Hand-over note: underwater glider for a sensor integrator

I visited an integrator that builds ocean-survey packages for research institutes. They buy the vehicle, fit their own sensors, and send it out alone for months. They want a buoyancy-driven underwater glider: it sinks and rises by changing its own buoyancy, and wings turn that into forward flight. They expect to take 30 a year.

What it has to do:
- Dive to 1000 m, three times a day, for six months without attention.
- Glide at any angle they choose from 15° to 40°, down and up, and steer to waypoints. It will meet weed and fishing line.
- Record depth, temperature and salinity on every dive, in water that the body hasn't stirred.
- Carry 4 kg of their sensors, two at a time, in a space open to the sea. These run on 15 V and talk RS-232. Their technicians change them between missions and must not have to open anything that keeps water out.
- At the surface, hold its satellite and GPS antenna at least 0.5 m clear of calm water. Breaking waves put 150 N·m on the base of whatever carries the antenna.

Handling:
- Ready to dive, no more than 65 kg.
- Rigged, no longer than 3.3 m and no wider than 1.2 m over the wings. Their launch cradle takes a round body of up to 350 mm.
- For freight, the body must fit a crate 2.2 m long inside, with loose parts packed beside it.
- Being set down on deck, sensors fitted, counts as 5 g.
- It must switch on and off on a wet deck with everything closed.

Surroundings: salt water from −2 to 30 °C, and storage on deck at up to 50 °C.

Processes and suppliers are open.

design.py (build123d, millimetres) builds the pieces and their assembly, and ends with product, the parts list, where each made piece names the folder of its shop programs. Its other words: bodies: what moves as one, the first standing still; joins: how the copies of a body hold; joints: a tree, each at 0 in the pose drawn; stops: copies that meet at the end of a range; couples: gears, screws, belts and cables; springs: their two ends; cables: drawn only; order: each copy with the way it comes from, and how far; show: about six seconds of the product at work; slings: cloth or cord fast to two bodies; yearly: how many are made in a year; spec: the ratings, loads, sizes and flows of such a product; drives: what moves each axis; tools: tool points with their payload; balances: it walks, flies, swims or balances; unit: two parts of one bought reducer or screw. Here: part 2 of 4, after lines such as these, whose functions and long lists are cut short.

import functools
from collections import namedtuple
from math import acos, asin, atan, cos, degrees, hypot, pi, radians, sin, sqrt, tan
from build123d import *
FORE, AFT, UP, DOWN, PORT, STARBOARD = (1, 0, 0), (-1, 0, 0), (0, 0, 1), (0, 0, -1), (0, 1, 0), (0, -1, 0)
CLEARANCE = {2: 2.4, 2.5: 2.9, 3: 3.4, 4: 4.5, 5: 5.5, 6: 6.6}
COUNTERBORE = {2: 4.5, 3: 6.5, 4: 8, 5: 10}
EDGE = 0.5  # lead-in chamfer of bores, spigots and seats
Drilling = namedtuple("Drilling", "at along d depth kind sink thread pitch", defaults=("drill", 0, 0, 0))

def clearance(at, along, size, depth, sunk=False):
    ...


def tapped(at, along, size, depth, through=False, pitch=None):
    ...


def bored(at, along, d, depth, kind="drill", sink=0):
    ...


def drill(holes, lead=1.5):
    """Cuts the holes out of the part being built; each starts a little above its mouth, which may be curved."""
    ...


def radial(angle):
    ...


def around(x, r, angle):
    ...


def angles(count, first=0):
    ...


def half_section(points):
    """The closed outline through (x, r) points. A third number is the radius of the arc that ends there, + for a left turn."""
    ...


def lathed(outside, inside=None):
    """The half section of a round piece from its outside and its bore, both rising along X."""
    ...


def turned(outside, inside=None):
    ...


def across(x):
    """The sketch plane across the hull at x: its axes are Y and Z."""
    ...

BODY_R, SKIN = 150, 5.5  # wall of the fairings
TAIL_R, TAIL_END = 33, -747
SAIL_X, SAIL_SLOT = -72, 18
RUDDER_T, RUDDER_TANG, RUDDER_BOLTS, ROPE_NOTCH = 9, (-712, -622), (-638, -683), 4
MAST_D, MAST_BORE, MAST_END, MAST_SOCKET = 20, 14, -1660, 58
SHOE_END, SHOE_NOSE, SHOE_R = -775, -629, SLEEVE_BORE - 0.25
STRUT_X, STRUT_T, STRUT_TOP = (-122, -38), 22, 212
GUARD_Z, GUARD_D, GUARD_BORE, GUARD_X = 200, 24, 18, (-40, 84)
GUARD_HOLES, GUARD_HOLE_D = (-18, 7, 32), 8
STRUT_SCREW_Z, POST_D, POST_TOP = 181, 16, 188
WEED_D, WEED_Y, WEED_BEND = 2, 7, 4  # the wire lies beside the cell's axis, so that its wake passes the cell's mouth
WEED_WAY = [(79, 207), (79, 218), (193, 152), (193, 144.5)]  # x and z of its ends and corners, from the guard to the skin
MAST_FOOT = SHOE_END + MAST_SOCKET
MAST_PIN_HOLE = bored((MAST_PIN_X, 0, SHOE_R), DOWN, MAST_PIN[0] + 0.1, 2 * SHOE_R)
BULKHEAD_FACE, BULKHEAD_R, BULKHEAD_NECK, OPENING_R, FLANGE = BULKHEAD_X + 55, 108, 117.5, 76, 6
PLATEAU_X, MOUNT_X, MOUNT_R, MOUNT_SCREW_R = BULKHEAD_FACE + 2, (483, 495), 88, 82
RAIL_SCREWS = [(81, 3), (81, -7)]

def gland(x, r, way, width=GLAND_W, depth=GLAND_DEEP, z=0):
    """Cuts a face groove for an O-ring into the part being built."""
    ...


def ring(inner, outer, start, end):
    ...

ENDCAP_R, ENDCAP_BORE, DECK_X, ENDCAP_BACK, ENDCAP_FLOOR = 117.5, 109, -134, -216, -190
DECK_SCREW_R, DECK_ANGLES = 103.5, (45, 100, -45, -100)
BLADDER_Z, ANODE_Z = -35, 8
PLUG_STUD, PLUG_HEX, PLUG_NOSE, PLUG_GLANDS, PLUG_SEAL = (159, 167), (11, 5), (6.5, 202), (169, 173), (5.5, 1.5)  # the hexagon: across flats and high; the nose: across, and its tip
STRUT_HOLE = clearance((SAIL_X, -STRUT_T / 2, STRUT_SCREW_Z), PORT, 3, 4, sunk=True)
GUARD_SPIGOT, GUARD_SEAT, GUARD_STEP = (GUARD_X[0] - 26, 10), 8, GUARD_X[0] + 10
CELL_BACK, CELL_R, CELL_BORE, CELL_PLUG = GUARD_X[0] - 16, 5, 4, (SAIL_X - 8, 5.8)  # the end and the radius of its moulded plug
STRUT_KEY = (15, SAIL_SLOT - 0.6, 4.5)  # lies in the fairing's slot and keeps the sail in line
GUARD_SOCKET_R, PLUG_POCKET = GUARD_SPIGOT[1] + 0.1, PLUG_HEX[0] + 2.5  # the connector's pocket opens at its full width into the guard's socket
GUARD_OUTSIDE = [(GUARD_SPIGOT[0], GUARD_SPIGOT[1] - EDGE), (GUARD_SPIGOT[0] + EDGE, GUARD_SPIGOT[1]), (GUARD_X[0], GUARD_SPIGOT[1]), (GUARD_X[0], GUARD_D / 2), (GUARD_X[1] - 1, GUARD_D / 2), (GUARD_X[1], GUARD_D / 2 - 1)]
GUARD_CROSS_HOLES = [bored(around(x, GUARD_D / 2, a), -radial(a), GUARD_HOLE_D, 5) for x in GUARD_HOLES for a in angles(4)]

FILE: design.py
def make_sail_strut():
    back, front = STRUT_X
    r, tube = GUARD_D / 2, Axis((0, 0, GUARD_Z), FORE)
    with BuildPart() as part:
        with BuildSketch(Plane.XY.offset(BODY_R + 0.5)):
            with BuildLine():
                nose = EllipticalCenterArc((SAIL_X + 8, 0), front - SAIL_X - 8, STRUT_T / 2, start_angle=-90, arc_size=180)
                flanks = [TangentArc(Line(nose @ end, nose @ end - Vector(16, 0)) @ 1, (back, y), tangent=AFT) for end, y in ((1, 3), (0, -3))]
                Line(flanks[0] @ 1, flanks[1] @ 1)
            make_face()
        extrude(amount=STRUT_TOP - BODY_R)
        with BuildSketch(Plane.XZ) as side:
            Polygon((back - 0.5, BODY_R), (front + 1, BODY_R), (front + 1, GUARD_Z - r - 6), (GUARD_X[0] - 6, GUARD_Z + 4), (SAIL_X, STRUT_TOP - 4), (back - 0.5, STRUT_TOP - 4), align=None)
            fillet(side.vertices().group_by(Axis.Y)[-1].sort_by(Axis.X)[0], 14)
        extrude(amount=STRUT_T, both=True, mode=Mode.INTERSECT)
        with Locations((SAIL_X + POST_D / 2 + 1, 0, BODY_R + 0.5)):
            Box(*STRUT_KEY, align=(Align.MIN, Align.CENTER, Align.MAX))
        revolve(Pos(0, 0, GUARD_Z) * lathed([(SAIL_X - 20, 5), (SAIL_X, r, -33), (GUARD_X[0], r)]), tube)
        add(Pos(0, 0, GUARD_Z) * ring(0, GUARD_SOCKET_R, GUARD_SPIGOT[0], GUARD_X[0] + 4), mode=Mode.SUBTRACT)
        add(Pos(0, 0, GUARD_Z) * ring(0, r + 0.3, *GUARD_X), mode=Mode.SUBTRACT)
        add(Pos(0, 0, GUARD_Z) * ring(0, CELL_PLUG[1] + 0.2, CELL_PLUG[0] - 0.5, GUARD_X[0]), mode=Mode.SUBTRACT)
        drill([bored((SAIL_X, 0, BODY_R + 0.5), UP, POST_D + 0.3, POST_TOP - BODY_R - 0.5, sink=POST_D + 1.5), bored((SAIL_X, 0, POST_TOP), UP, PLUG_POCKET, GUARD_Z - POST_TOP), STRUT_HOLE])
        with BuildSketch(across(SAIL_X)):
            with Locations((0, GUARD_Z)):
                Circle(GUARD_SOCKET_R)
                Rectangle(PLUG_POCKET, GUARD_D, align=(Align.CENTER, Align.MAX), mode=Mode.INTERSECT)
        extrude(amount=GUARD_SPIGOT[0] - SAIL_X, mode=Mode.SUBTRACT)
    return part.part


def make_sail_guard():
    with BuildPart() as part:
        revolve(lathed(GUARD_OUTSIDE, [(GUARD_SPIGOT[0], GUARD_SEAT), (GUARD_STEP - tan(radians(20)), GUARD_SEAT), (GUARD_STEP, GUARD_BORE / 2), (GUARD_X[1], GUARD_BORE / 2)]), Axis.X)
        drill([*GUARD_CROSS_HOLES, bored((WEED_WAY[0][0], WEED_Y, GUARD_D / 2 - 1), DOWN, WEED_D + 0.1, 7.5)])
    return part.part


def make_weed_wire():
    """Leads weed and line from the skin over the guard. Its foot drops into a hole of the forward fairing with the sail."""
    p = [Vector(x, WEED_Y, z) for x, z in WEED_WAY]
    start, edges = p[0], []
    for a, b, c in zip(p, p[1:], p[2:]):
        come, go = (b - a).normalized(), (c - b).normalized()
        back = WEED_BEND * tan(radians(come.get_angle(go)) / 2)
        edges += [Edge.make_line(start, b - come * back), Edge.make_tangent_arc(b - come * back, come, b + go * back)]
        start = b + go * back
    edges.append(Edge.make_line(start, p[-1]))
    return Solid.sweep(Face(Wire.make_circle(WEED_D / 2, Plane(p[0], z_dir=UP))), Wire(edges))


def make_ct_cell():
    # The glide flushes it: in at the front, out by the ports that lie behind the guard's last holes
    floor = GUARD_HOLES[0] - CELL_BORE
    with BuildPart() as part:
        revolve(lathed([CELL_PLUG, (CELL_BACK, CELL_PLUG[1]), (CELL_BACK, GUARD_SEAT - 0.1), (GUARD_X[0] + 8, GUARD_SEAT - 0.1), (GUARD_X[0] + 8, CELL_R), (GUARD_X[1] - 8, CELL_R)],
                       [(CELL_PLUG[0], 0), (floor, 0), (floor, CELL_BORE / 2), (GUARD_X[1] - 8, CELL_BORE / 2)]), Axis.X)
        drill([bored((GUARD_HOLES[0], 0, CELL_R), DOWN, CELL_BORE - 0.5, 2 * CELL_R), bored((SAIL_X, 0, -CELL_PLUG[1]), UP, PLUG_NOSE[0], PLUG_NOSE[1] - GUARD_Z + CELL_PLUG[1])])
    return part.part


# The shoe straddles the rudder's tang. The antenna's plug passes straight through mast and shoe; its lead is then laid in a rebate beside the tang
MAST_WAY, REBATE_W, REBATE_H, COAX_AT = 14, 10, 14, (7.3, 9)
# The console's socket is the end of an extension lead. It stands out of the shoe's aft face, under a cap, at the rim and well away from the mast's socket
OUTLET_AT, OUTLET_D, OUTLET_X, OUTLET_CAP = (16.5, -16.5), 12, (SHOE_END - 8, TAIL_END - 5), (15, 14)
SHOE_INSERT, SHOE_INSERT_Y = (6, 8), SHOE_R - 2


def make_antenna_shoe():
    with BuildPart() as part:
        revolve(lathed([(SHOE_END, TAIL_R - 3), (SHOE_END + 3, TAIL_R, -3), (TAIL_END, TAIL_R), (TAIL_END, SHOE_R), (SHOE_NOSE - 5, SHOE_R), (SHOE_NOSE, SHOE_R - 2.5)]), Axis.X)
        with Locations((RUDDER_TANG[0] - 0.5, 0, 0)):
            Box(BODY_R, RUDDER_T + 0.3, BODY_R, align=(Align.MIN, Align.CENTER, Align.CENTER), mode=Mode.SUBTRACT)
        with Locations((MAST_FOOT, 0, 0)):
            Box(BODY_R, REBATE_W, REBATE_H, align=Align.MIN, mode=Mode.SUBTRACT)
        drill([bored((MAST_FOOT, 0, 0), FORE, MAST_WAY, SHOE_NOSE - MAST_FOOT), bored((SHOE_END, *OUTLET_AT), FORE, OUTLET_D + 0.3, SHOE_NOSE - SHOE_END)])
        drill([bored((SHOE_END, 0, 0), FORE, MAST_D + 0.2, MAST_SOCKET, sink=MAST_D + 1.5), MAST_PIN_HOLE,
               *(clearance((x, -SHOE_R, 0), PORT, 5, 2 * SHOE_R) for x in RUDDER_BOLTS),
               *(bored((x, SHOE_R, 0), STARBOARD, SHOE_INSERT[0], SHOE_R - SHOE_INSERT_Y + SHOE_INSERT[1]) for x in RUDDER_BOLTS)])
    return part.part


def make_console_outlet():
    return turned([(OUTLET_X[0], OUTLET_D / 2), (OUTLET_X[1] - 6, OUTLET_D / 2), (OUTLET_X[1], 3)])


def make_outlet_cap():
    r, back, mouth = OUTLET_CAP[0] / 2, OUTLET_X[0] + 7 - OUTLET_CAP[1], OUTLET_X[0] + 7
    return turned([(back, r - 1), (back + 1, r), (mouth, r)], [(back, 0), (OUTLET_X[0], 0), (OUTLET_X[0], OUTLET_D / 2 - 0.2), (mouth, OUTLET_D / 2 - 0.2)])


# ---------------------------------------------------------------- buoyancy engine
# Reservoir > filter > boost pump > main pump > check valve > bladder > solenoid valve > restrictor > reservoir.
# The bypass valve lies across the boost pump: at 3 bar it spills what the main pump doesn't take back to the suction side, and should the boost pump stop, the main pump draws through it.
# The diaphragm rolls on a mean diameter of 124 mm: 70 mm of stroke move 845 cm3.
# The restrictor's 0.6 mm pass 1.5 cm3/s at the surface and 26 cm3/s at 1000 m. The charge is measured so that the bladder is empty 2 mm before the piston's stop:
# the sea then has no more oil to push. Should it be overfilled, a relief valve holds the reservoir to 2 bar.
# A spring behind the piston keeps the oil above the hull's pressure, so that the diaphragm stays filled out while the pumps draw.
STROKE, RESERVOIR_Z, RESERVOIR_BORE, RESERVOIR_R, RESERVOIR_WALL, TIE_R, TIE_ANGLES = 70, 16, 64, 76, 2.5, 71.5, angles(8, 22.5)
DECK_T = 26
DECK_FACE = DECK_X + DECK_T
UPPER, LOWER = DECK_FACE - 9, DECK_FACE - 19  # the two levels of galleries
GALLERY_D, GALLERY_PLUG = 5.3, (6, 5)  # a gallery is narrower than its expander plug, which stands on the step while its pin is driven
UNIT_Y, UNIT_Z, WET_PORT_Z, DECK_SIDE, DECK_BOTTOM, DECK_CHIN = 42, -82, -25, 58, -96, -104
# Cartridge cavities, each in a boss: thread, its pitch, the nose's bore, and bore and cord of the face seal
Cavity = namedtuple("Cavity", "thread pitch nose seal cord")
PUMP_PORT, UNIT_PORT, BYPASS_PORT = Cavity(20, 1.5, 10, 22, 2), Cavity(14, 1.5, 10, 16, 2), Cavity(10, 1, 6, 11.5, 1.5)
BOSS_H, PORT_THREAD, PORT_STEP, SERVICE_Z = 8, 13.5, 20.5, -58
UNIT_X, CAVITIES = DECK_FACE + BOSS_H, [(0, UNIT_Z, PUMP_PORT), (-UNIT_Y, UNIT_Z, UNIT_PORT), (UNIT_Y, UNIT_Z, UNIT_PORT), (-UNIT_Y, SERVICE_Z, BYPASS_PORT)]
NOSE_GLAND = (-PORT_STEP - 2.9, -PORT_STEP - 0.9)
DECK_POCKET_R, DECK_POCKET_DEEP, DECK_POCKET_Z, DECK_GLAND_R = 61, 18, (-15, 69), 65
# Two service ports face the endcap's mouth: the fill valve on the bladder's side, and the bleed screw above the reservoir's highest point. The reservoir's relief valve stands on the flank
SERVICE_STUD, SERVICE_FLATS, SERVICE_SEAL, SERVICE_BOSS, BLEED_EAR_W, RELIEF_Z = (6, 9), 11, (7, 1), 8.5, 15, -46
AIR_PORT, BLEED_AT, BLEED_EAR = Vector(LOWER, 0, RESERVOIR_Z + 60), Vector(LOWER, 44, 89), 9
BLEED_WAY = (BLEED_AT - AIR_PORT).normalized()
SERVICE_PORTS = [Drilling(Vector(at), Vector(way), SERVICE_STUD[0], depth, "tap", thread=SERVICE_STUD[1] + 1.5, pitch=1) for at, way, depth in (
    ((UNIT_X, UNIT_Y, SERVICE_Z), AFT, UNIT_X - UPPER), ((UPPER, -DECK_SIDE, RELIEF_Z), PORT, DECK_SIDE - UNIT_Y + 1), ((DECK_FACE, BLEED_AT.Y, BLEED_AT.Z), AFT, DECK_FACE - LOWER))]
CROSS_Z, FILTER_D, PRESS = -40, 8, 0.03
# The check valve slides freely down its gallery into a reamed seat, and the sea presses it onto the shoulder at the seat's end. The restrictor is screwed into the return port
CHECK_VALVE_D, CHECK_VALVE_Y, CHECK_THROAT, RESTRICTOR_HEAD, RESTRICTOR_STUD = 5, (20, 30), 4, (8, 3), (6, 7)
GALLERIES = [bored(at, way, GALLERY_D, depth) for at, way, depth in (
    ((UPPER, DECK_SIDE, UNIT_Z), STARBOARD, DECK_SIDE - CHECK_VALVE_Y[1]),  # bleed valve to check valve
    ((UPPER, -UNIT_Y, DECK_BOTTOM), UP, WET_PORT_Z - DECK_BOTTOM),  # suction: boost pump, bypass valve, relief valve, filter
    ((LOWER, -DECK_SIDE, UNIT_Z), PORT, DECK_SIDE),  # boost pump to main pump
    ((LOWER, -UNIT_Y, DECK_BOTTOM), UP, SERVICE_Z - DECK_BOTTOM),  # boost pump to bypass valve
    ((UPPER, UNIT_Y, DECK_BOTTOM), UP, CROSS_Z - DECK_BOTTOM), ((UPPER, DECK_SIDE, CROSS_Z), STARBOARD, DECK_SIDE + 2),  # bleed valve and fill valve to bladder
    ((LOWER, UNIT_Y, DECK_BOTTOM), UP, WET_PORT_Z - DECK_BOTTOM),  # bleed valve to restrictor
    (BLEED_AT + BLEED_WAY * BLEED_EAR, -BLEED_WAY, (BLEED_AT - AIR_PORT).length + BLEED_EAR - 2))]
PLUG_SEATS = [bored(g.at, g.along, GALLERY_PLUG[0], GALLERY_PLUG[1] + EDGE, "ream", GALLERY_PLUG[0] + 2 * EDGE) for g in GALLERIES]
CHECK_SEAT = [GALLERIES[0]._replace(d=CHECK_VALVE_D, depth=DECK_SIDE - CHECK_VALVE_Y[0], kind="ream"), GALLERIES[0]._replace(d=CHECK_THROAT, depth=DECK_SIDE - PUMP_PORT.thread / 2 + 2.5)]
OIL_WAYS = PLUG_SEATS + GALLERIES + CHECK_SEAT
RESTRICTOR_AT = Vector(DECK_FACE - RESTRICTOR_HEAD[1] - EDGE, UNIT_Y, WET_PORT_Z)
RETURN_PORT = [bored((DECK_FACE, UNIT_Y, WET_PORT_Z), AFT, RESTRICTOR_HEAD[0] + 1, DECK_FACE - RESTRICTOR_AT.X, "flat"),
               bored(RESTRICTOR_AT, AFT, RESTRICTOR_STUD[0] - 1, RESTRICTOR_AT.X - LOWER + 2, "flat"), tapped(RESTRICTOR_AT, AFT, RESTRICTOR_STUD[0], RESTRICTOR_STUD[1] + 2)]
DECK_SCREW_SEATS = [clearance(around(DECK_FACE - 8, DECK_SCREW_R, a), AFT, 4, DECK_T - 8) for a in DECK_ANGLES]


def cavity(y, z, port):
    at = Vector(UNIT_X, y, z)
    step = at + Vector(AFT) * PORT_STEP
    return [bored(at, AFT, port.thread - port.pitch, PORT_STEP, "flat"), tapped(at, AFT, port.thread, PORT_THREAD, pitch=port.pitch),
            bored(step, AFT, port.nose - 0.2, 10, "flat"), bored(step, AFT, port.nose, 6, "ream", port.nose + 1)]


MANIFOLD_HOLES = [*(hole for port in CAVITIES for hole in cavity(*port)), *DECK_SCREW_SEATS,
                  *(bored(around(DECK_FACE, DECK_SCREW_R, a), AFT, COUNTERBORE[4], 8, "flat") for a in DECK_ANGLES),
                  bored((DECK_FACE, -UNIT_Y, WET_PORT_Z), AFT, FILTER_D, 13, "bore"), *RETURN_PORT,
                  *(tapped(around(DECK_FACE, TIE_R, a) + Vector(0, 0, RESERVOIR_Z), AFT, 4, 10.2) for a in TIE_ANGLES),
                  bored((DECK_X, 0, BLADDER_Z), FORE, 10, 20.5, "bore", 11.5), bored((DECK_FACE, AIR_PORT.Y, AIR_PORT.Z), AFT, 7, 23, "flat"), *SERVICE_PORTS]


def manifold_outline():
    with BuildSketch() as plan:
        with Locations((0, RESERVOIR_Z)):
            Circle(RESERVOIR_R + 1)
        with Locations((0, DECK_BOTTOM)):
            RectangleRounded(2 * DECK_SIDE, 100, 3, align=(Align.CENTER, Align.MIN))
        with Locations((0, DECK_CHIN)):
            RectangleRounded(30, 30, 3, align=(Align.CENTER, Align.MIN))
        for a in DECK_ANGLES:
            with Locations(Rot(0, 0, 90 - a)):
                Rectangle(ENDCAP_BORE + 5, 20, align=(Align.MIN, Align.CENTER))
        with Locations(Pos(BLEED_AT.Y + BLEED_WAY.Y * BLEED_EAR, BLEED_AT.Z + BLEED_WAY.Z * BLEED_EAR) * Rot(0, 0, degrees(asin(BLEED_WAY.Z)))):
            RectangleRounded(50, BLEED_EAR_W, 2, align=(Align.MAX, Align.CENTER))
        offset(amount=6.5)
        offset(amount=-6.5)
        Circle(ENDCAP_BORE - 0.1, mode=Mode.INTERSECT)
    return plan.sketch


def manifold_pocket():
    with BuildSketch() as plan:
        with Locations((0, RESERVOIR_Z)):
            Circle(DECK_POCKET_R)
        with Locations((0, sum(DECK_POCKET_Z) / 2)):
            Rectangle(2 * RESERVOIR_R, DECK_POCKET_Z[1] - DECK_POCKET_Z[0], mode=Mode.INTERSECT)
        fillet(plan.vertices().group_by(Axis.Y)[0] + plan.vertices().group_by(Axis.Y)[-1], 9)
    return plan.sketch


def manifold_bosses():
    with BuildSketch() as plan:
        for y, z, port in CAVITIES[:3]:
            with Locations((y, z)):
                Circle(port.thread / 2 + 5)
        with Locations(*((side * UNIT_Y, (UNIT_Z + SERVICE_Z) / 2) for side in (1, -1))):
            SlotCenterToCenter(SERVICE_Z - UNIT_Z, 2 * SERVICE_BOSS, rotation=90)
        fillet([v for v in plan.vertices() if abs(abs(abs(v.X) - UNIT_Y) - SERVICE_BOSS) < 0.01 and v.Y < SERVICE_Z - 1], 6.5)
    return plan.sketch


def make_manifold():
    with BuildPart() as part:
        extrude(across(DECK_X) * manifold_outline(), DECK_T, dir=FORE)
        extrude(across(DECK_FACE) * manifold_bosses(), BOSS_H, dir=FORE)
        extrude(across(DECK_X) * manifold_pocket(), DECK_POCKET_DEEP, dir=FORE, mode=Mode.SUBTRACT)
        gland(DECK_FACE, DECK_GLAND_R, -1, 2.7, 1.55, RESERVOIR_Z)
        drill(MANIFOLD_HOLES + OIL_WAYS)
    return part.part


def make_check_valve():
    r, (nose, back) = (CHECK_VALVE_D + PRESS) / 2, CHECK_VALVE_Y
    return upright([(1.25, nose), (r - 0.1, nose), (r, nose + EDGE), (r, back), (1.25, back)])


def make_restrictor():
    (head, high), (stud, length) = RESTRICTOR_HEAD, RESTRICTOR_STUD
    with BuildPart() as part:
        revolve(lathed([(-length, stud / 2), (0, stud / 2), (0, head / 2), (high, head / 2)], [(-length, 0.3), (high, 0.3)]), Axis.X)
        with BuildSketch(across(high)):
            RegularPolygon(1.5, 6, major_radius=False)
        extrude(amount=-high, mode=Mode.SUBTRACT)
    return part.part


CLAMP_X, CLAMP_R, DIAPHRAGM_T, CYLINDER_END = DECK_FACE + 37, 68.4, 0.8, DECK_FACE + 40
CLAMP_GAP = 0.64  # squeezes the diaphragm by 20%, at its rim and under the retainer
PISTON_X, PISTON_R, PISTON_FLOOR = (DECK_FACE + STROKE / 2 + 3 + CLAMP_GAP, -21), 60, 14
PISTON_STOP = PISTON_X[1] + STROKE / 2
CAP_X = (PISTON_STOP + 2, 26)
SPRING_WIRE, SPRING_D, SPRING_COILS, SPRING_FREE, SPRING_X = 3.5, 108, 3, 160, (PISTON_X[0] + PISTON_FLOOR, CAP_X[0])  # 21 to 48 N
CYLINDER_WAIST = (DECK_FACE + 6, CYLINDER_END - 8)
CYLINDER_INSIDE = [(DECK_FACE, RESERVOIR_BORE), (CLAMP_X, RESERVOIR_BORE), (CLAMP_X, CLAMP_R), (CYLINDER_END - 0.3, CLAMP_R), (CYLINDER_END, CLAMP_R + 0.3)]
CYLINDER_HOLES = [clearance(around(CYLINDER_END, TIE_R, a), AFT, 4, CYLINDER_END - DECK_FACE) for a in TIE_ANGLES]
BONNET_SPIGOT = [(CLAMP_X + CLAMP_GAP, CLAMP_R - 0.4), (CLAMP_X + CLAMP_GAP + 0.3, CLAMP_R - 0.06), (CYLINDER_END, CLAMP_R - 0.06), (CYLINDER_END, RESERVOIR_R)]
BONNET_SLEEVE = [(CYLINDER_END + FLANGE, RESERVOIR_R), (CYLINDER_END + FLANGE, RESERVOIR_BORE + RESERVOIR_WALL), (CAP_X[1] - 1, RESERVOIR_BORE + RESERVOIR_WALL), (CAP_X[1], RESERVOIR_BORE + RESERVOIR_WALL - 1)]
# The tail board stands on four posts of the cap, outside the endcap's mouth, with its sockets on the wings beside the reservoir
TAIL_BOARD, TAIL_BOARD_Z, TAIL_BOARD_T, BOARD_POST_D, BOARD_POST_X, STINGER_WAY = (190, 78), 11, 2.4, 8, CAP_X[1] + 5, 18
BOARD_POSTS = [(y, z) for y in (38, -38) for z in (28, -28)]
TAIL_BOARD_SCREWS = [(y, z + RESERVOIR_Z - TAIL_BOARD_Z) for y, z in BOARD_POSTS]
BONNET_INSIDE = [(CLAMP_X + CLAMP_GAP, RESERVOIR_BORE + EDGE), (CLAMP_X + CLAMP_GAP + EDGE, RESERVOIR_BORE), (PISTON_STOP, RESERVOIR_BORE),
                 (PISTON_STOP, SPRING_D / 2 + 1), (CAP_X[0], SPRING_D / 2 + 1), (CAP_X[0], 0)]
WIRE_POT_Y, WIRE_POT, WIRE_END_L, CAP_T = 30, (22, 30, 34), 8, CAP_X[1] - CAP_X[0]
TIE_HOLES = [clearance(around(CYLINDER_END + FLANGE, TIE_R, a), AFT, 4, FLANGE) for a in TIE_ANGLES]
WIRE_POT_HOLES = [clearance((CAP_X[1], side * WIRE_POT_Y, z), AFT, 3, CAP_T) for side in (1, -1) for z in (8, -8)]
CAP_VENTS = [(side * 20, 40) for side in (1, -1)]
CAP_HOLES = [bored((CAP_X[1], 0, -RESERVOIR_Z), AFT, 25.98, 8, "bore", 27), bored((CAP_X[1] - 8, 0, -RESERVOIR_Z), AFT, 21, CAP_T - 8), *WIRE_POT_HOLES,
             *(bored((CAP_X[1], y, z), AFT, 21, CAP_T) for y, z in CAP_VENTS), *(tapped((BOARD_POST_X, y, z), AFT, 3, 7.5) for y, z in BOARD_POSTS)]
PISTON_OUTSIDE = [(PISTON_X[0], PISTON_R - 1.5), (PISTON_X[0] + 1.5, PISTON_R), (PISTON_X[1] - 6, PISTON_R), (PISTON_X[1] - 6, RESERVOIR_BORE - 1),
                  (PISTON_X[1] - 5, RESERVOIR_BORE - 0.2), (PISTON_X[1], RESERVOIR_BORE - 0.2)]  # the acetal has room to grow up to 55 C
PISTON_INSIDE = [(PISTON_X[0] + PISTON_FLOOR, 0), (PISTON_X[0] + PISTON_FLOOR, PISTON_R - 4), (PISTON_X[1], PISTON_R - 4)]
PISTON_HOLE = tapped((PISTON_X[0], 0, 0), FORE, 4, 9.5)
WIRE_END_HOLES = [tapped((PISTON_X[0] + PISTON_FLOOR, side * WIRE_POT_Y, 0), AFT, 3, 7.5) for side in (1, -1)]
RETAINER_X = (DECK_FACE + STROKE / 2, PISTON_X[0] - CLAMP_GAP)
RETAINER_OUTSIDE = [(RETAINER_X[0], PISTON_R - 4), (RETAINER_X[0] + 1, PISTON_R - 3), (RETAINER_X[1], PISTON_R - 3)]
RETAINER_HOLE = clearance((RETAINER_X[0], 0, 0), FORE, 4, 3, sunk=True)


def make_reservoir_cylinder():
    with BuildPart() as part:
        revolve(lathed([(DECK_FACE, RESERVOIR_R), (CYLINDER_END, RESERVOIR_R)], CYLINDER_INSIDE), Axis.X)
        add(ring(CLAMP_R - 1, RESERVOIR_R + 1, *CYLINDER_WAIST), mode=Mode.SUBTRACT)
        drill(CYLINDER_HOLES)
    return part.part


def board_posts():
    with BuildSketch() as plan:
        with Locations(*BOARD_POSTS):
            Circle(BOARD_POST_D / 2)
    return plan.sketch


def make_reservoir_bonnet():
    with BuildPart() as part:
        revolve(lathed(BONNET_SPIGOT + BONNET_SLEEVE, [*BONNET_INSIDE, (CAP_X[1], 0)]), Axis.X)
        extrude(across(CAP_X[1]) * board_posts(), BOARD_POST_X - CAP_X[1], dir=FORE)
        drill(TIE_HOLES + CAP_HOLES)
    return part.part


def make_reservoir_piston():
    with BuildPart() as part:
        revolve(lathed(PISTON_OUTSIDE, [(PISTON_X[0], 0), *PISTON_INSIDE]), Axis.X)
        drill([PISTON_HOLE, *WIRE_END_HOLES])
    return part.part


def make_diaphragm_retainer():
    with BuildPart() as part:
        revolve(lathed(RETAINER_OUTSIDE), Axis.X)
        drill([RETAINER_HOLE])
    return part.part


def make_diaphragm():
    t, head, roll, fold = DIAPHRAGM_T, PISTON_X[0], PISTON_X[0] + 20, (RESERVOIR_BORE - PISTON_R) / 2
    with BuildPart() as part:
        revolve(half_section([(head, 2.2), (head, PISTON_R), (roll, PISTON_R), (roll + fold, PISTON_R + fold, fold), (roll, RESERVOIR_BORE, fold), (CLAMP_X + t, RESERVOIR_BORE),
                              (CLAMP_X + t, CLAMP_R - 0.3), (CLAMP_X, CLAMP_R - 0.3), (CLAMP_X, RESERVOIR_BORE - t), (roll, RESERVOIR_BORE - t), (roll + fold - t, PISTON_R + fold, t - fold),
                              (roll, PISTON_R + t, t - fold), (head - t, PISTON_R + t), (head - t, 2.2)]), Axis.X)
    return part.part


def make_piston_spring():
    return make_sleeve(SPRING_D - 2 * SPRING_WIRE, SPRING_D, 0, SPRING_X[1] - SPRING_X[0])


def make_cartridge(port, steps):
    """A bought pump or valve: a threaded nose along -X with a tip port, a side port and two O-rings, and a body of (length, diameter) steps."""
    r = port.thread / 2
    tip, nose, neck, stud = -PORT_STEP - 4.5, port.nose / 2 - 0.02, r - port.pitch - 1, 0.5 - PORT_THREAD
    outline, x = [(tip, nose - EDGE), (tip + EDGE, nose), (EDGE - PORT_STEP, nose), (EDGE - PORT_STEP, neck), (stud, neck), (stud, r), (0, r)], 0
    for length, d in steps:
        outline, x = [*outline, (x, d / 2), (x + length, d / 2)], x + length
    with BuildPart() as part:
        revolve(lathed(outline), Axis.X)
        add(ring(port.nose / 2 - 1.15, port.nose, *NOSE_GLAND), mode=Mode.SUBTRACT)
        gland(0, port.seal / 2, 1, 1.35 * port.cord, 0.775 * port.cord)
        drill([bored((tip, 0, 0), FORE, 0.4 * port.nose, 11), bored((UPPER - UNIT_X, -r, 0), PORT, 0.3 * port.nose, port.thread)])
    return part.part


PUMP_STEPS, BOOST_STEPS, VALVE_STEPS, BYPASS_STEPS = [(48, 42), (14, 34), (76, 40)], [(28, 28), (62, 26)], [(10, 24), (40, 28), (6, 16)], [(6, 17), (16, 13)]


def make_wire_end():
    with BuildPart() as part:
        with BuildSketch(across(0)):
            RegularPolygon(2.75, 6, major_radius=False)
        extrude(amount=4)
        revolve(lathed([(-6, 1.5), (WIRE_END_L, 1.5)]), Axis.X)
    return part.part


def make_wire_pot():
    with BuildPart() as part:
        Box(*WIRE_POT, align=(Align.MAX, Align.CENTER, Align.CENTER))
        fillet(part.edges().filter_by(Axis.X), 3)
        drill([bored((0, 0, z), AFT, 3, 8) for z in (8, -8)])
    return part.part


# ---------------------------------------------------------------- mass shifter
# Roll: gearmotor, 18 to 90 teeth; a pin in the gear's slot is the hard stop. Pitch: gearmotor, worm 20 to 1, which locks itself, and ball screw of 2 mm lead.
PITCH_TRAVEL, ROLL_RANGE, ROLL_STOP = 120, 40, 45
BLOCK_X, BLOCK_W, PLATE_T, BATTERY_L, HEAD_T = (36, 52), 20, 10, 226, 14
BATTERY_X = BLOCK_X[1] + PITCH_TRAVEL / 2 + PLATE_T
CARRIAGE_X = BATTERY_X + BATTERY_L
HEAD_X = CARRIAGE_X + PLATE_T + PITCH_TRAVEL / 2
HEAD_FACE = HEAD_X + HEAD_T
ROD_D, ROD_Y, ROD_SEAT, BUSH_D, BUSH_L = 12, 26, 8, 21, 30  # LM12UU ball bushings
SCREW_Z, SCREW_LEAD, SCREW_END, NUT_D, NUT_SCREW_Y, POT_Z = 42, 2, 280, 14, 10.5, 70
# The pack holds two layers of sixteen DD cells, 33.5 x 111 mm, in a wrap of 1 mm; fuse and diodes lie between the two lowest
BATTERY_R, BATTERY_FLAT, BATTERY_TOP, CHANNEL = 102, -76.5, 82, (38, -12)
SLIDE_RAIL, SLIDE_RAIL_AT = (10, 16), (41, 38)
WEIGHT_W, WEIGHT_T, WEIGHT_SCREW_Y = 60, 10, 20
WEIGHT_Z = BATTERY_FLAT - WEIGHT_T / 2
SPOOL_D, GEAR_X, GEAR_W, GEAR_BORE, BEARING_X = 36, 468, 8, 18, MOUNT_X[1] - 9
MODULE, BACKLASH, GEAR_TEETH, PINION_TEETH, POT_TEETH, WHEEL_TEETH = 1, 0.1, 90, 18, 30, 20
PINION_R, POT_GEAR_R, POT_ANGLE, STOP_R, STOP_PIN = MODULE * (GEAR_TEETH + PINION_TEETH) / 2, MODULE * (GEAR_TEETH + POT_TEETH) / 2, -44, 32, (6, 24)
WORM_D, WORM_LEAD, WORM_HALF, WORM_HUB, WORM_X = 12, 3.15, 7, (-18, 10), HEAD_FACE + 13
WORM_Z, WORM_ANGLE = SCREW_Z - (WORM_D + MODULE * WHEEL_TEETH) / 2, degrees(atan(WORM_LEAD / pi / WORM_D))
MOTOR_D, MOTOR_SCREWS, MOTOR_PILOT, MOTOR_SHAFT, MOTOR_WEB, MOTOR_Y = 25, 8.5, 7, (4, 18), 3, -22  # 25 mm gearmotor face
PITCH_MOTOR_L, ROLL_MOTOR_L = 58, 68
BRACKET_Y, BRACKET_FOOT, BRACKET_SCREWS = (-37, MOTOR_Y + MOTOR_WEB), 11, [(-23.5, 44), (-32.5, 54)]
BRACKET_DOWELS, DOWEL = [(-32.5, 44), (-23.5, 54)], (3, 20)  # they set the worm's centre distance
COVER_Y, COVER_Z, COVER_X, COVER_SCREWS, KEEPER_Y = (-18.5, 20), (20, 56.5), HEAD_FACE + 26.5, [(26, 28), (26, 48)], 13.5
COIL_AT, COIL_R = (25, 66), 8
CARRIAGE_TIES = [*((side * SLIDE_RAIL_AT[0], SLIDE_RAIL_AT[1]) for side in (1, -1)), *((side * WEIGHT_SCREW_Y, WEIGHT_Z) for side in (1, -1))]


def rod_seats(x, way, thick):
    """Blind seats for the guide rods in the face at x, and their screws from the far face."""
    far = Vector(x, 0, 0) + Vector(way) * thick
    return ([bored((x, side * ROD_Y, 0), way, ROD_D, ROD_SEAT, "bore", ROD_D + 1) for side in (1, -1)],
            [clearance(far + Vector(0, side * ROD_Y, 0), -Vector(way), 5, thick - ROD_SEAT, sunk=True) for side in (1, -1)])


BLOCK_SEATS, BLOCK_SCREW_HOLES = rod_seats(BLOCK_X[1], AFT, BLOCK_X[1] - BLOCK_X[0])
BLOCK_HOLES = [*BLOCK_SEATS, *BLOCK_SCREW_HOLES, tapped((BLOCK_X[0], 0, 0), FORE, 8, BLOCK_X[1] - BLOCK_X[0], through=True)]


def make_stinger_block():
    with BuildPart() as part:
        with BuildSketch(across(BLOCK_X[0])):
            SlotCenterToCenter(2 * ROD_Y, BLOCK_W)
        extrude(amount=BLOCK_X[1] - BLOCK_X[0])
        drill(BLOCK_HOLES)
    return part.part


# The stinger floats in its bearing. Depth and cold take 0.5 mm of the room before its collar, and the lengths between the two bearings scatter by 0.6
COLLAR_X = CAP_X[1] + 3.5
STINGER_TIP = [(CAP_X[0] - 5, 2.5), (CAP_X[1] - 9, 4.99), (COLLAR_X, 4.99), (COLLAR_X, 7 - EDGE), (COLLAR_X + EDGE, 7)]
STINGER_STUD, STINGER_RELIEF = [(BLOCK_X[0], 7), (BLOCK_X[0], 4), (BLOCK_X[0] + 13.2, 4), (BLOCK_X[0] + 14, 3.2)], (BLOCK_X[0], BLOCK_X[0] + 2.5)
STINGER_HOLE = bored((BLOCK_X[0] - 3, 0, 7), DOWN, 3, 14)


def make_stinger():
    with BuildPart() as part:
        revolve(lathed(STINGER_TIP + STINGER_STUD), Axis.X)
        add(ring(3.1, 5, *STINGER_RELIEF), mode=Mode.SUBTRACT)
        drill([STINGER_HOLE])
    return part.part


def make_guide_rod():
    start, end = BLOCK_X[1] - ROD_SEAT, HEAD_X + ROD_SEAT
    r = ROD_D / 2 - 0.01
    return turned([(start, r - EDGE), (start + EDGE, r), (end - EDGE, r), (end, r - EDGE)], [(start, 2.5), (start + 14, 2.5), (start + 14, 0), (end - 14, 0), (end - 14, 2.5), (end, 2.5)])


def carriage_outline(tongue):
    with BuildSketch() as plan:
        with Locations((0, WEIGHT_Z - 10)):
            RectangleRounded(98, 144.5, 8, align=(Align.CENTER, Align.MIN))
        if tongue:
            with Locations((0, POT_Z - 15)):
                SlotCenterToCenter(30, 22, rotation=90)
            fillet([v for v in plan.vertices() if abs(abs(v.X) - 11) < 0.01 and v.Y < POT_Z - 1], 5.5)
        with Locations((0, -42)):
            RectangleRounded(72, 46, 10, mode=Mode.SUBTRACT)
    return plan.sketch


def carriage_holes(x, way):
    return ([bored((x, side * ROD_Y, 0), way, BUSH_D + 0.04, PLATE_T, "bore", BUSH_D + 1) for side in (1, -1)], [clearance((x, y, z), way, 5, PLATE_T, sunk=True) for y, z in CARRIAGE_TIES])


FRONT_BUSH_SEATS, FRONT_TIE_HOLES = carriage_holes(CARRIAGE_X + PLATE_T, AFT)
END_BUSH_SEATS, END_TIE_HOLES = carriage_holes(BATTERY_X - PLATE_T, FORE)
FRONT_PLATE_HOLES = [*FRONT_BUSH_SEATS, *FRONT_TIE_HOLES, bored((CARRIAGE_X + PLATE_T, 0, SCREW_Z), AFT, NUT_D, PLATE_T, "ream", NUT_D + 1),
                     *(tapped((CARRIAGE_X + PLATE_T, side * NUT_SCREW_Y, SCREW_Z), AFT, 3, PLATE_T, through=True) for side in (1, -1)),
                     tapped((CARRIAGE_X + PLATE_T, 0, POT_Z), AFT, 10, PLATE_T, through=True, pitch=1)]


def make_carriage_plate():
    with BuildPart() as part:
        extrude(across(CARRIAGE_X) * carriage_outline(True), PLATE_T, dir=FORE)
        drill(FRONT_PLATE_HOLES)
    return part.part


def make_battery_end_plate():
    with BuildPart() as part:
        extrude(across(BATTERY_X) * carriage_outline(False), PLATE_T, dir=AFT)
        drill(END_BUSH_SEATS + END_TIE_HOLES)
    return part.part


def end_threads(ys):
    return [tapped((x, y, 0), way, 5, 11.5) for y in ys for x, way in ((0, FORE), (BATTERY_L, AFT))]


# Rails and weight space and square the two plates, so their ends are milled to one length, within 0.05 mm: that tilts a bushing by 0.02 of its 0.04 mm of play
SLIDE_RAIL_HOLES, WEIGHT_HOLES = end_threads([0]), end_threads([WEIGHT_SCREW_Y, -WEIGHT_SCREW_Y])


def make_battery_rail():
    with BuildPart() as part:
        Box(BATTERY_L, *SLIDE_RAIL, align=(Align.MIN, Align.CENTER, Align.CENTER))
        drill(SLIDE_RAIL_HOLES)
    return part.part


def make_roll_weight():
    with BuildPart() as part:
        Box(BATTERY_L, WEIGHT_W, WEIGHT_T, align=(Align.MIN, Align.CENTER, Align.CENTER))
        drill(WEIGHT_HOLES)
    return part.part

def make_main_battery():
    with BuildPart() as part:
        with BuildSketch(across(BATTERY_X)) as section:
            Circle(BATTERY_R)
            with Locations((0, BATTERY_FLAT)):
                Rectangle(2 * BATTERY_R + 2, BATTERY_TOP - BATTERY_FLAT, align=(Align.CENTER, Align.MIN), mode=Mode.INTERSECT)
            with Locations((0, CHANNEL[1])):
                Rectangle(2 * CHANNEL[0], 2 * BATTERY_R, align=(Align.CENTER, Align.MIN), mode=Mode.SUBTRACT)
            fillet([v for v in section.vertices() if abs(v.Y) > 1], 7)
            with Locations((0, SLIDE_RAIL_AT[1])):
                Rectangle(2 * SLIDE_RAIL_AT[0] + SLIDE_RAIL[0] + 0.3, SLIDE_RAIL[1] + 0.3, mode=Mode.SUBTRACT)
        extrude(amount=BATTERY_L)
    return part.part


HEAD_SEATS, HEAD_ROD_HOLES = rod_seats(HEAD_X, FORE, HEAD_T)
SPOOL_SCREW_R, GEAR_SCREW_R, SPOOL_PILOT = 12, 13.5, 12
SPOOL_SCREW_HOLES = [clearance(around(HEAD_X, SPOOL_SCREW_R, a), FORE, 4, HEAD_T, sunk=True) for a in angles(4, 45)]
HEAD_HOLES = [*HEAD_SEATS, *HEAD_ROD_HOLES, *SPOOL_SCREW_HOLES, bored((HEAD_FACE, 0, 0), AFT, SPOOL_PILOT, HEAD_T, "ream", SPOOL_PILOT + 1),
              bored((HEAD_FACE, 0, SCREW_Z), AFT, 19, 12, "bore", 19.8), bored((HEAD_FACE - 12, 0, SCREW_Z), AFT, 15.5, 2), tapped((HEAD_X, 0, POT_Z), FORE, 4, 9.5),
              *(bored((HEAD_FACE, y, z), AFT, DOWEL[0] - 0.02, HEAD_T, "ream") for y, z in BRACKET_DOWELS),
              *(tapped((HEAD_FACE, y, z), AFT, 3, 8) for y, z in [*BRACKET_SCREWS, *COVER_SCREWS, (KEEPER_Y, SCREW_Z), (-KEEPER_Y, SCREW_Z)])]


def make_shifter_head():
    with BuildPart() as part:
        with BuildSketch(across(HEAD_X)) as plan:
            Polygon((-38, -20), (38, -20), (38, 59), (9, 59), (9, POT_Z + 9), (-9, POT_Z + 9), (-9, 59), (-38, 59), align=None)
            fillet(plan.vertices(), 6)
        extrude(amount=HEAD_T)
        drill(HEAD_HOLES)
    return part.part


SPOOL_AFT = [(HEAD_FACE - 8, SPOOL_PILOT / 2 - EDGE), (HEAD_FACE - 8 + EDGE, SPOOL_PILOT / 2 - 0.015), (HEAD_FACE, SPOOL_PILOT / 2 - 0.015), (HEAD_FACE, SPOOL_D / 2)]
SPOOL_FORE = [(GEAR_X, SPOOL_D / 2), (GEAR_X, GEAR_BORE / 2 - 0.015), (BEARING_X - 0.3, GEAR_BORE / 2 - 0.015), (BEARING_X, GEAR_BORE / 2 - 0.3), (BEARING_X, 7.5), (MOUNT_X[1] - 0.7, 7.5), (MOUNT_X[1] - 0.2, 7)]
SPOOL_END_HOLE = tapped((MOUNT_X[1] - 0.2, 0, 0), AFT, 6, 12)
SPOOL_HOLES = [*(tapped(around(HEAD_FACE, SPOOL_SCREW_R, a), FORE, 4, 12.5) for a in angles(4, 45)), *(tapped(around(GEAR_X, GEAR_SCREW_R, a), AFT, 3, 9) for a in angles(4))]


def make_roll_shaft():
    with BuildPart() as part:
        revolve(lathed(SPOOL_AFT + SPOOL_FORE), Axis.X)
        drill([SPOOL_END_HOLE, *SPOOL_HOLES])
    return part.part


def gear_outline(teeth, helix=0.0):
    """Involute teeth of 20 degrees, the first of them on the sketch's X."""
    pitch = MODULE * teeth / 2 / cos(radians(helix))
    pressure = atan(tan(radians(20)) / cos(radians(helix)))
    base, tip, root = pitch * cos(pressure), pitch + MODULE, pitch - 1.25 * MODULE
    unwound = lambda r: tan(acos(min(base / r, 1))) - acos(min(base / r, 1))
    half = lambda r: pi / 2 / teeth - BACKLASH / 2 / pitch + unwound(pitch) - unwound(r)
    low, edges = max(base, root), []
    for k in range(teeth):
        spot = lambda r, side, k=k: Vector(r * cos(a := 2 * pi * k / teeth + side * half(r)), r * sin(a))
        for side in (-1, 1):
            edges.append(Edge.make_three_point_arc(*(spot(r, side) for r in (low, (low + tip) / 2, tip))))
            edges += [Edge.make_line(spot(root, side), spot(low, side))] if low > root else []
        edges += [Edge.make_line(spot(tip, -1), spot(tip, 1)), Edge.make_line(spot(root, 1), spot(root, -1, k + 1))]
    return Face(Wire(edges))


GEAR_SCREW_HOLES = [clearance(around(GEAR_W, GEAR_SCREW_R, a), AFT, 3, GEAR_W, sunk=True) for a in angles(4)]


def stop_slot():
    with BuildSketch() as slot:
        with BuildLine(mode=Mode.PRIVATE) as path:
            CenterArc((0, 0), STOP_R, -90 - ROLL_STOP, 2 * ROLL_STOP)
        SlotArc(path.edge(), STOP_PIN[0] + 1)
    return slot.sketch


def make_roll_gear():
    with BuildPart() as part:
        extrude(across(0) * gear_outline(GEAR_TEETH), GEAR_W, dir=FORE)
        extrude(across(0) * stop_slot(), GEAR_W, dir=FORE, mode=Mode.SUBTRACT)
        drill([bored((0, 0, 0), FORE, GEAR_BORE, GEAR_W, sink=GEAR_BORE + 1), *GEAR_SCREW_HOLES])
    return part.part


# Small gears stand on X = 0 with the hub beyond their teeth; a set screw bears on the shaft's flat
PINIONS = {"roll": (PINION_TEETH, 4, 12, 6), "pot": (POT_TEETH, 6, 16, 6), "wheel": (WHEEL_TEETH, 6, 15, 7)}  # teeth, bore, hub across, hub length
WHEEL_NOSE = [(GEAR_W + 7, 5), (WORM_X + GEAR_W / 2 - HEAD_FACE, 5)]


def hub_screw(kind):
    _, bore, hub, length = PINIONS[kind]
    return tapped((GEAR_W + length / 2, 0, hub / 2), DOWN, 3, hub / 2 - 1, through=True)


def make_pinion(kind):
    teeth, bore, hub, length = PINIONS[kind]
    with BuildPart() as part:
        if kind == "wheel":
            twist = degrees(GEAR_W * tan(radians(WORM_ANGLE)) / (MODULE * teeth / 2))
            add(Solid.extrude_linear_with_rotation(across(0) * gear_outline(teeth, WORM_ANGLE).rotate(Axis.Z, -twist / 2), (0, 0, 0), (GEAR_W, 0, 0), twist))
            revolve(lathed(WHEEL_NOSE), Axis.X)
        else:
            extrude(across(0) * gear_outline(teeth), GEAR_W, dir=FORE)
        add(ring(0, hub / 2, GEAR_W, GEAR_W + length))
        drill([bored((0, 0, 0), FORE, bore, 3 * GEAR_W), hub_screw(kind)])
    return part.part


def make_roll_pinion():
    return make_pinion("roll")


def make_pot_pinion():
    return make_pinion("pot")


def make_worm_wheel():
    return make_pinion("wheel")


WORM_ROOT, WORM_CREST, WORM_TIP_W = WORM_D / 2 - 1.25 * MODULE, WORM_D / 2 + MODULE, 0.7
WORM_CHAMFER = 2  # the thread runs out blunt at both ends: down to the hub, and to just under its root
WORM_OUTSIDE = [(WORM_HUB[0], WORM_HUB[1] / 2), (-WORM_HALF, WORM_HUB[1] / 2), (WORM_CHAMFER - WORM_HALF, WORM_CREST), (WORM_HALF - WORM_CHAMFER, WORM_CREST), (WORM_HALF, WORM_ROOT - 0.25)]
WORM_HOLE = tapped((WORM_HUB[0] + 5, 0, WORM_HUB[1] / 2), DOWN, 3, WORM_HUB[1] / 2 - 1, through=True)


def make_worm():
    top = WORM_CREST + 0.3
    mouth = WORM_TIP_W / 2 + (top - WORM_ROOT) * tan(radians(20))
    groove = Face(Wire.make_polygon([(WORM_ROOT, 0, -WORM_TIP_W / 2), (top, 0, -mouth), (top, 0, mouth), (WORM_ROOT, 0, WORM_TIP_W / 2)]))
    turn = Solid.sweep(groove, Wire([Edge.make_helix(WORM_LEAD, WORM_LEAD, WORM_D / 2)]), is_frenet=True).rotate(Axis.Y, -90)
    with BuildPart() as part:
        revolve(lathed(WORM_OUTSIDE), Axis.X)
        for k in range(-2, 4):
            add(Pos(k * WORM_LEAD, 0, 0) * turn, mode=Mode.SUBTRACT)
        drill([bored((WORM_HUB[0], 0, 0), FORE, MOTOR_SHAFT[0], WORM_HALF - WORM_HUB[0] + 1), WORM_HOLE])
    return part.part


PITCH_MOTOR_HOLES = [clearance((WORM_X + side * MOTOR_SCREWS, BRACKET_Y[1], WORM_Z), STARBOARD, 3, MOTOR_WEB, sunk=True) for side in (1, -1)]
BRACKET_FOOT_HOLES = [clearance((HEAD_FACE + BRACKET_FOOT, y, z), AFT, 3, BRACKET_FOOT) for y, z in BRACKET_SCREWS]
BRACKET_HOLES = [*PITCH_MOTOR_HOLES, bored((WORM_X, BRACKET_Y[1], WORM_Z), STARBOARD, MOTOR_PILOT, MOTOR_WEB, "ream"), *BRACKET_FOOT_HOLES,
                 *(bored((HEAD_FACE + BRACKET_FOOT, y, z), AFT, DOWEL[0] + 0.01, BRACKET_FOOT, "ream") for y, z in BRACKET_DOWELS)]
BRACKET_STEP = WORM_Z + MOTOR_D / 2 + 1


def make_motor_bracket():
    front, foot = 2 * WORM_X - HEAD_FACE + 0.5, HEAD_FACE + BRACKET_FOOT
    with BuildPart() as part:
        with BuildSketch(Plane.XZ.offset(-BRACKET_Y[1])) as plan:
            Polygon((HEAD_FACE, WORM_Z - 11), (front, WORM_Z - 11), (front, WORM_Z + 9), (foot, WORM_Z + 9), (foot, 59), (HEAD_FACE, 59), align=None)
            fillet([v for v in plan.vertices() if abs(v.X - foot) < 0.01 and v.Y < 50 or v.X > foot + 1], 3.5)
        extrude(amount=BRACKET_Y[1] - BRACKET_Y[0])
        with Locations((WORM_X, MOTOR_Y, BRACKET_STEP)):
            Box(40, 20, 40, align=(Align.CENTER, Align.MAX, Align.MAX), mode=Mode.SUBTRACT)
        drill(BRACKET_HOLES)
    return part.part


COVER_HOLES = [clearance((HEAD_FACE + 3, y, z), AFT, 3, 3) for y, z in COVER_SCREWS]


def make_gear_cover():
    wall, (y0, y1), (z0, z1) = 1.6, COVER_Y, COVER_Z
    with BuildPart() as part:
        with BuildSketch(across(HEAD_FACE)) as plan:
            Polygon((y0, z0), (y1, z0), (y1, z1), (y0, z1), align=None)
            fillet(plan.vertices().group_by(Axis.Y)[-1].sort_by(Axis.X)[-1], 6)
        extrude(amount=COVER_X - HEAD_FACE)
        with BuildSketch(across(HEAD_FACE)) as room:
            Polygon((y0 - 1, z0 - 1), (y1 - wall, z0 - 1), (y1 - wall, z1 - wall), (y0 - 1, z1 - wall), align=None)
            fillet(room.vertices().group_by(Axis.Y)[-1].sort_by(Axis.X)[-1], 6 - wall)
        extrude(amount=COVER_X - HEAD_FACE - wall, mode=Mode.SUBTRACT)
        with BuildSketch(across(HEAD_FACE)):
            with Locations((y1 - 1, z0 + 2)):
                RectangleRounded(13, COIL_AT[1] - z0 - 6, 1, align=Align.MIN)
            with Locations((0, z1 - wall)):
                Rectangle(-2 * y0, COIL_AT[1] - z1, align=(Align.CENTER, Align.MIN))
            with Locations((0, COIL_AT[1])):
                SlotCenterToCenter(2 * COIL_AT[0], 12)
            with Locations(*((side * COIL_AT[0], COIL_AT[1]) for side in (1, -1))):
                Circle(2.5, mode=Mode.SUBTRACT)
                Rectangle(1.6, 8, align=(Align.CENTER, Align.MIN), mode=Mode.SUBTRACT)  # a lead goes in without its plug coming off
        extrude(amount=3)
        drill(COVER_HOLES)
    return part.part


def keeper_outline(bore, screws, pad):
    """A flat ring with an ear for each screw, which holds a bearing's outer ring."""
    with BuildSketch() as plan:
        with BuildSketch(mode=Mode.PRIVATE) as corners:
            Circle(bore / 2 + 3)
            with Locations(*screws):
                Circle(pad)
        add(corners.sketch)
        offset(amount=4)
        offset(amount=-4)
        Circle(bore / 2, mode=Mode.SUBTRACT)
        with Locations(*screws):
            Circle(CLEARANCE[3] / 2, mode=Mode.SUBTRACT)
    return plan.sketch


KEEPER_T = 2
SCREW_KEEPER = (16.2, [(KEEPER_Y, 0), (-KEEPER_Y, 0)], 4.3)
ROLL_KEEPER = (28, [tuple(radial(a) * 20.5)[1:] for a in angles(3, 60)], 5)


def make_screw_keeper():
    with BuildPart() as part:
        extrude(keeper_outline(*SCREW_KEEPER), KEEPER_T, dir=UP)
    return part.part


def make_roll_keeper():
    with BuildPart() as part:
        extrude(keeper_outline(*ROLL_KEEPER), KEEPER_T, dir=UP)
    return part.part


MOUNT_T, MOTOR_X = MOUNT_X[1] - MOUNT_X[0], MOUNT_X[0] + MOTOR_WEB
PORT_NOTCH, STARBOARD_NOTCH = (24, 72, 28), (-22, 69, 19)  # for the leads: angle, radius of the round end, and width; the ribbon takes the wide one
ROLL_MOTOR_HOLES = [clearance((MOUNT_X[0], side * MOTOR_SCREWS, PINION_R), FORE, 3, MOTOR_WEB, sunk=True) for side in (1, -1)]
SHROUD_GAP, SHROUD_WALL, SHROUD_X, SHROUD_EAR, SHROUD_SCREW_R, SHROUD_ANGLES = 1.5, 1.6, GEAR_X - 8.5, 3, 56, (45, 135, -135)
LEAD_EYES = [COIL_AT, (-COIL_AT[0], COIL_AT[1]), (-35, 68.5)]  # for the leads of main battery, pitch pot and pitch motor
SHROUD_HOLES = [clearance(around(MOUNT_X[0] - SHROUD_EAR, SHROUD_SCREW_R, a), FORE, 3, SHROUD_EAR) for a in SHROUD_ANGLES]
MOUNT_HOLES = [bored((MOUNT_X[1], 0, 0), AFT, 32, 9, "bore", 33), bored((BEARING_X, 0, 0), AFT, 27, MOUNT_T - 8.5, "flat"), *ROLL_MOTOR_HOLES,
               *(bored(around(MOUNT_X[1], r, a), AFT, MOTOR_D + 1, MOUNT_T - MOTOR_WEB, "flat") for r, a in ((PINION_R, 0), (POT_GEAR_R, POT_ANGLE))),
               bored((MOTOR_X, 0, PINION_R), AFT, MOTOR_PILOT, MOTOR_WEB, "ream"), bored(around(MOTOR_X, POT_GEAR_R, POT_ANGLE), AFT, 10, MOTOR_WEB, "ream"),
               bored((MOUNT_X[1], 0, -STOP_R), AFT, STOP_PIN[0] - 0.02, MOUNT_T, "ream"), *(tapped((MOUNT_X[1], y, z), AFT, 3, 7) for y, z in ROLL_KEEPER[1]),
               *(tapped(around(MOUNT_X[1], MOUNT_SCREW_R, a), AFT, 4, MOUNT_T, through=True) for a in angles(4, 45)), *(tapped(around(MOUNT_X[0], SHROUD_SCREW_R, a), FORE, 3, 8) for a in SHROUD_ANGLES)]


def mount_outline():
    with BuildSketch() as plan:
        Circle(MOUNT_R - 0.05)
        with Locations(*(tuple(radial(a) * MOUNT_SCREW_R)[1:] for a in (90, 180, 270))):
            Circle(40, mode=Mode.SUBTRACT)
        for angle, r, width in (PORT_NOTCH, STARBOARD_NOTCH):
            with Locations(Rot(0, 0, 90 - angle)):
                SlotCenterPoint((MOUNT_R, 0), (r, 0), width, mode=Mode.SUBTRACT)
    return plan.sketch


def make_shifter_mount():
    with BuildPart() as part:
        extrude(across(MOUNT_X[0]) * mount_outline(), MOUNT_T, dir=FORE)
        drill(MOUNT_HOLES)
    return part.part


def round_the_gears(gap):
    with BuildSketch() as plan:
        for teeth, r, a in ((GEAR_TEETH, 0, 0), (PINION_TEETH, PINION_R, 0), (POT_TEETH, POT_GEAR_R, POT_ANGLE)):
            with Locations(tuple(radial(a) * r)[1:]):
                Circle(MODULE * (teeth / 2 + 1) + gap)
    return plan.sketch


def make_roll_shroud():
    """Walls in the roll gears, and leads the shifter's three leads past them through eyes in its floor."""
    outside, mouth = round_the_gears(SHROUD_GAP + SHROUD_WALL), MODULE * (GEAR_TEETH / 2 + 1) + SHROUD_GAP
    with BuildPart() as part:
        extrude(across(SHROUD_X) * outside, MOUNT_X[0] - SHROUD_X, dir=FORE)
        with BuildSketch(across(SHROUD_X)):
            for eye in LEAD_EYES:
                SlotCenterPoint((eye[0] / 2, eye[1] / 2), eye, 12)
            with Locations(*LEAD_EYES):
                Circle(2.5, mode=Mode.SUBTRACT)
                Rectangle(1.6, 8, align=(Align.CENTER, Align.MIN), mode=Mode.SUBTRACT)
        extrude(amount=SHROUD_WALL)
        with BuildSketch(across(MOUNT_X[0])):
            for a in SHROUD_ANGLES:
                SlotCenterPoint(tuple(radial(a) * mouth)[1:], tuple(radial(a) * SHROUD_SCREW_R)[1:], 9)
        extrude(amount=-SHROUD_EAR)
        extrude(across(SHROUD_X + SHROUD_WALL) * round_the_gears(SHROUD_GAP), MOUNT_X[0] - SHROUD_X, dir=FORE, mode=Mode.SUBTRACT)
        add(ring(0, mouth, SHROUD_X, MOUNT_X[0]), mode=Mode.SUBTRACT)
        drill(SHROUD_HOLES)
    return part.part


def make_dowel(d, length):
    r, tip = d / 2, d / 12
    return upright([(0, 0), (r - tip, 0), (r, tip), (r, length - tip), (r - tip, length), (0, length)])


def make_gearmotor(length):
    """The case of a bought gearmotor: its face at X = 0, its shaft toward +X."""
    with BuildPart() as part:
        revolve(lathed([(-length, MOTOR_D / 2 - 1.5), (-length + 1, MOTOR_D / 2 - 0.5), (-26, MOTOR_D / 2 - 0.5), (-26, MOTOR_D / 2), (0, MOTOR_D / 2), (0, MOTOR_PILOT / 2 - 0.02), (2.5, MOTOR_PILOT / 2 - 0.02)]), Axis.X)
        drill([bored((2.5, 0, 0), AFT, MOTOR_SHAFT[0] + 0.06, 14.5), *(bored((0, side * MOTOR_SCREWS, 0), AFT, 3, 6.5) for side in (1, -1))])
    return part.part


def make_flat_shaft(d, start, flat, end):
    with BuildPart() as part:
        revolve(lathed([(start, d / 2 - 0.005), (end - 0.3, d / 2 - 0.005), (end, d / 2 - 0.3)]), Axis.X)
        with Locations((flat, 0, d / 2 - 0.5)):
            Box(end - flat, d, d, align=(Align.MIN, Align.CENTER, Align.MIN), mode=Mode.SUBTRACT)
    return part.part


def make_roll_pot():
    return turned([(-16, 11), (0, 11), (0, 5), (8.5, 5)], [(-16, 0), (-8, 0), (-8, 3.03), (8.5, 3.03)])


def make_ball_screw():
    wheel = WORM_X + GEAR_W / 2
    with BuildPart() as part:
        revolve(lathed([(SCREW_END, 3.5), (SCREW_END + EDGE, 4), (HEAD_X + 2, 4), (HEAD_X + 2, 3), (wheel + 4.5, 3), (wheel + 5, 2.5)]), Axis.X)
        with Locations((HEAD_FACE + 5.5, 0, 2.5)):
            Box(6, 6, 2, align=(Align.CENTER, Align.CENTER, Align.MIN), mode=Mode.SUBTRACT)
    return part.part


def make_ball_nut():
    with BuildPart() as part:
        revolve(lathed([(-4, 13.5), (0, 13.5), (0, NUT_D / 2 - 0.01), (PLATE_T - 1, NUT_D / 2 - 0.01)], [(-4, 4.03), (PLATE_T - 1, 4.03)]), Axis.X)
        Box(40, 40, 18, mode=Mode.INTERSECT)
        drill([clearance((-4, side * NUT_SCREW_Y, 0), FORE, 3, 4) for side in (1, -1)], lead=0.1)
    return part.part


PITCH_POT_L = 160


def make_pitch_pot():
    return turned([(-PITCH_POT_L, 6.5), (0, 6.5), (0, 5), (PLATE_T - 1, 5)], [(-PITCH_POT_L, 0), (10 - PITCH_POT_L, 0), (10 - PITCH_POT_L, 2.04), (PLATE_T - 1, 2.04)])


# ---------------------------------------------------------------- electronics tray
RAIL_Y, RAIL_Z, RAIL_END, RAIL_FOOT = (60, 70), (-12, 8), 742, (8, 86)
MAIN_BOARD, MAIN_BOARD_X, BOARD_T = (180, 138), 615, 1.6
MAIN_BOARD_SCREWS = [(x, y) for x in (83, -83) for y in (65, -65)]
SHEET, BEND_R = 1.5, 1.5
BRIDGE_X, BRIDGE_TOP, BRIDGE_LEG, BRIDGE_WINDOW, BRIDGE_SCREW_Z = (570, 715), 34, 22, 24, 3.5
CRADLE_X, CRADLE_TOP, CRADLE_FLOOR, CRADLE_FLAT, CRADLE_SCREW_Z, CRADLE_HOLE_D = (545, 690), -2, -68, 30, -7, 28
CRADLE_KNEE = CRADLE_FLOOR + RAIL_Y[1] - CRADLE_FLAT
BRIDGE_SCREW_X = (BRIDGE_X[0] + BRIDGE_LEG / 2, BRIDGE_X[1] - BRIDGE_LEG / 2)
CRADLE_SCREW_X, CRADLE_HOLE_X = [[sum(CRADLE_X) / 2 + k * pitch for k in (-1, 0, 1)] for pitch in (58, 48)]
PACK_X, PACK_TOP, PACK_HALF = (511, 741), -4, 58
NOSE_PLATE, NOSE_PLATE_T, NOSE_PLATE_SCREW_X = [(710, 69), (735, 69), (800, 28), (826, 24)], 2, (718, 729)
# Bought modules: middle, size, and half the spacing of their two screws along X
MODEM, GPS, TRANSPONDER, COMPASS = ((650, -20), (100, 56, 20), 40), ((645, 32), (76, 34, 5), 33), ((764, 0), (48, 56, 16), 19), ((807, 0), (32, 32, 5), 12)
SPACER = 6
# A reed sensor lies on the outside of each rail, 33 mm under the skin, where a wand of 12 x 25 mm NdFeB gives 4 mT: starboard switches on, port off
REED, REED_X, REED_FLANGE, REED_SCREW = (23, 6, 14), 728.5, 3, (7, -3)  # the screws, from its middle
REED_Z = CRADLE_SCREW_Z - REED_SCREW[1]
REED_SCREW_X = (REED_X - REED_SCREW[0], REED_X + REED_SCREW[0])
REED_HOLES = [clearance((x, REED_FLANGE, REED_SCREW[1]), STARBOARD, 3, REED_FLANGE) for x in (-REED_SCREW[0], REED_SCREW[0])]
RAIL_FOOT_HOLES = [clearance((PLATEAU_X + RAIL_FOOT[0], y, z), AFT, 4, RAIL_FOOT[0]) for y, z in RAIL_SCREWS]
RAIL_HOLES = [*RAIL_FOOT_HOLES, *(tapped((x, sum(RAIL_Y) / 2, RAIL_Z[1]), DOWN, 3, 7.5) for x in (*(MAIN_BOARD_X + x for x, y in MAIN_BOARD_SCREWS if y > 0), *NOSE_PLATE_SCREW_X)),
              *(tapped((x, RAIL_Y[1], z), STARBOARD, 3, RAIL_Y[1] - RAIL_Y[0], through=True) for xs, z in ((BRIDGE_SCREW_X, BRIDGE_SCREW_Z), ((*CRADLE_SCREW_X, *REED_SCREW_X), CRADLE_SCREW_Z)) for x in xs)]


def mirrored(holes):
    flip = lambda v: Vector(v.X, -v.Y, v.Z)
    return [h._replace(at=flip(h.at), along=flip(h.along)) for h in holes]


def module_screws(*modules):
    return [(x + side * half, y) for (x, y), _, half in modules for side in (1, -1)]
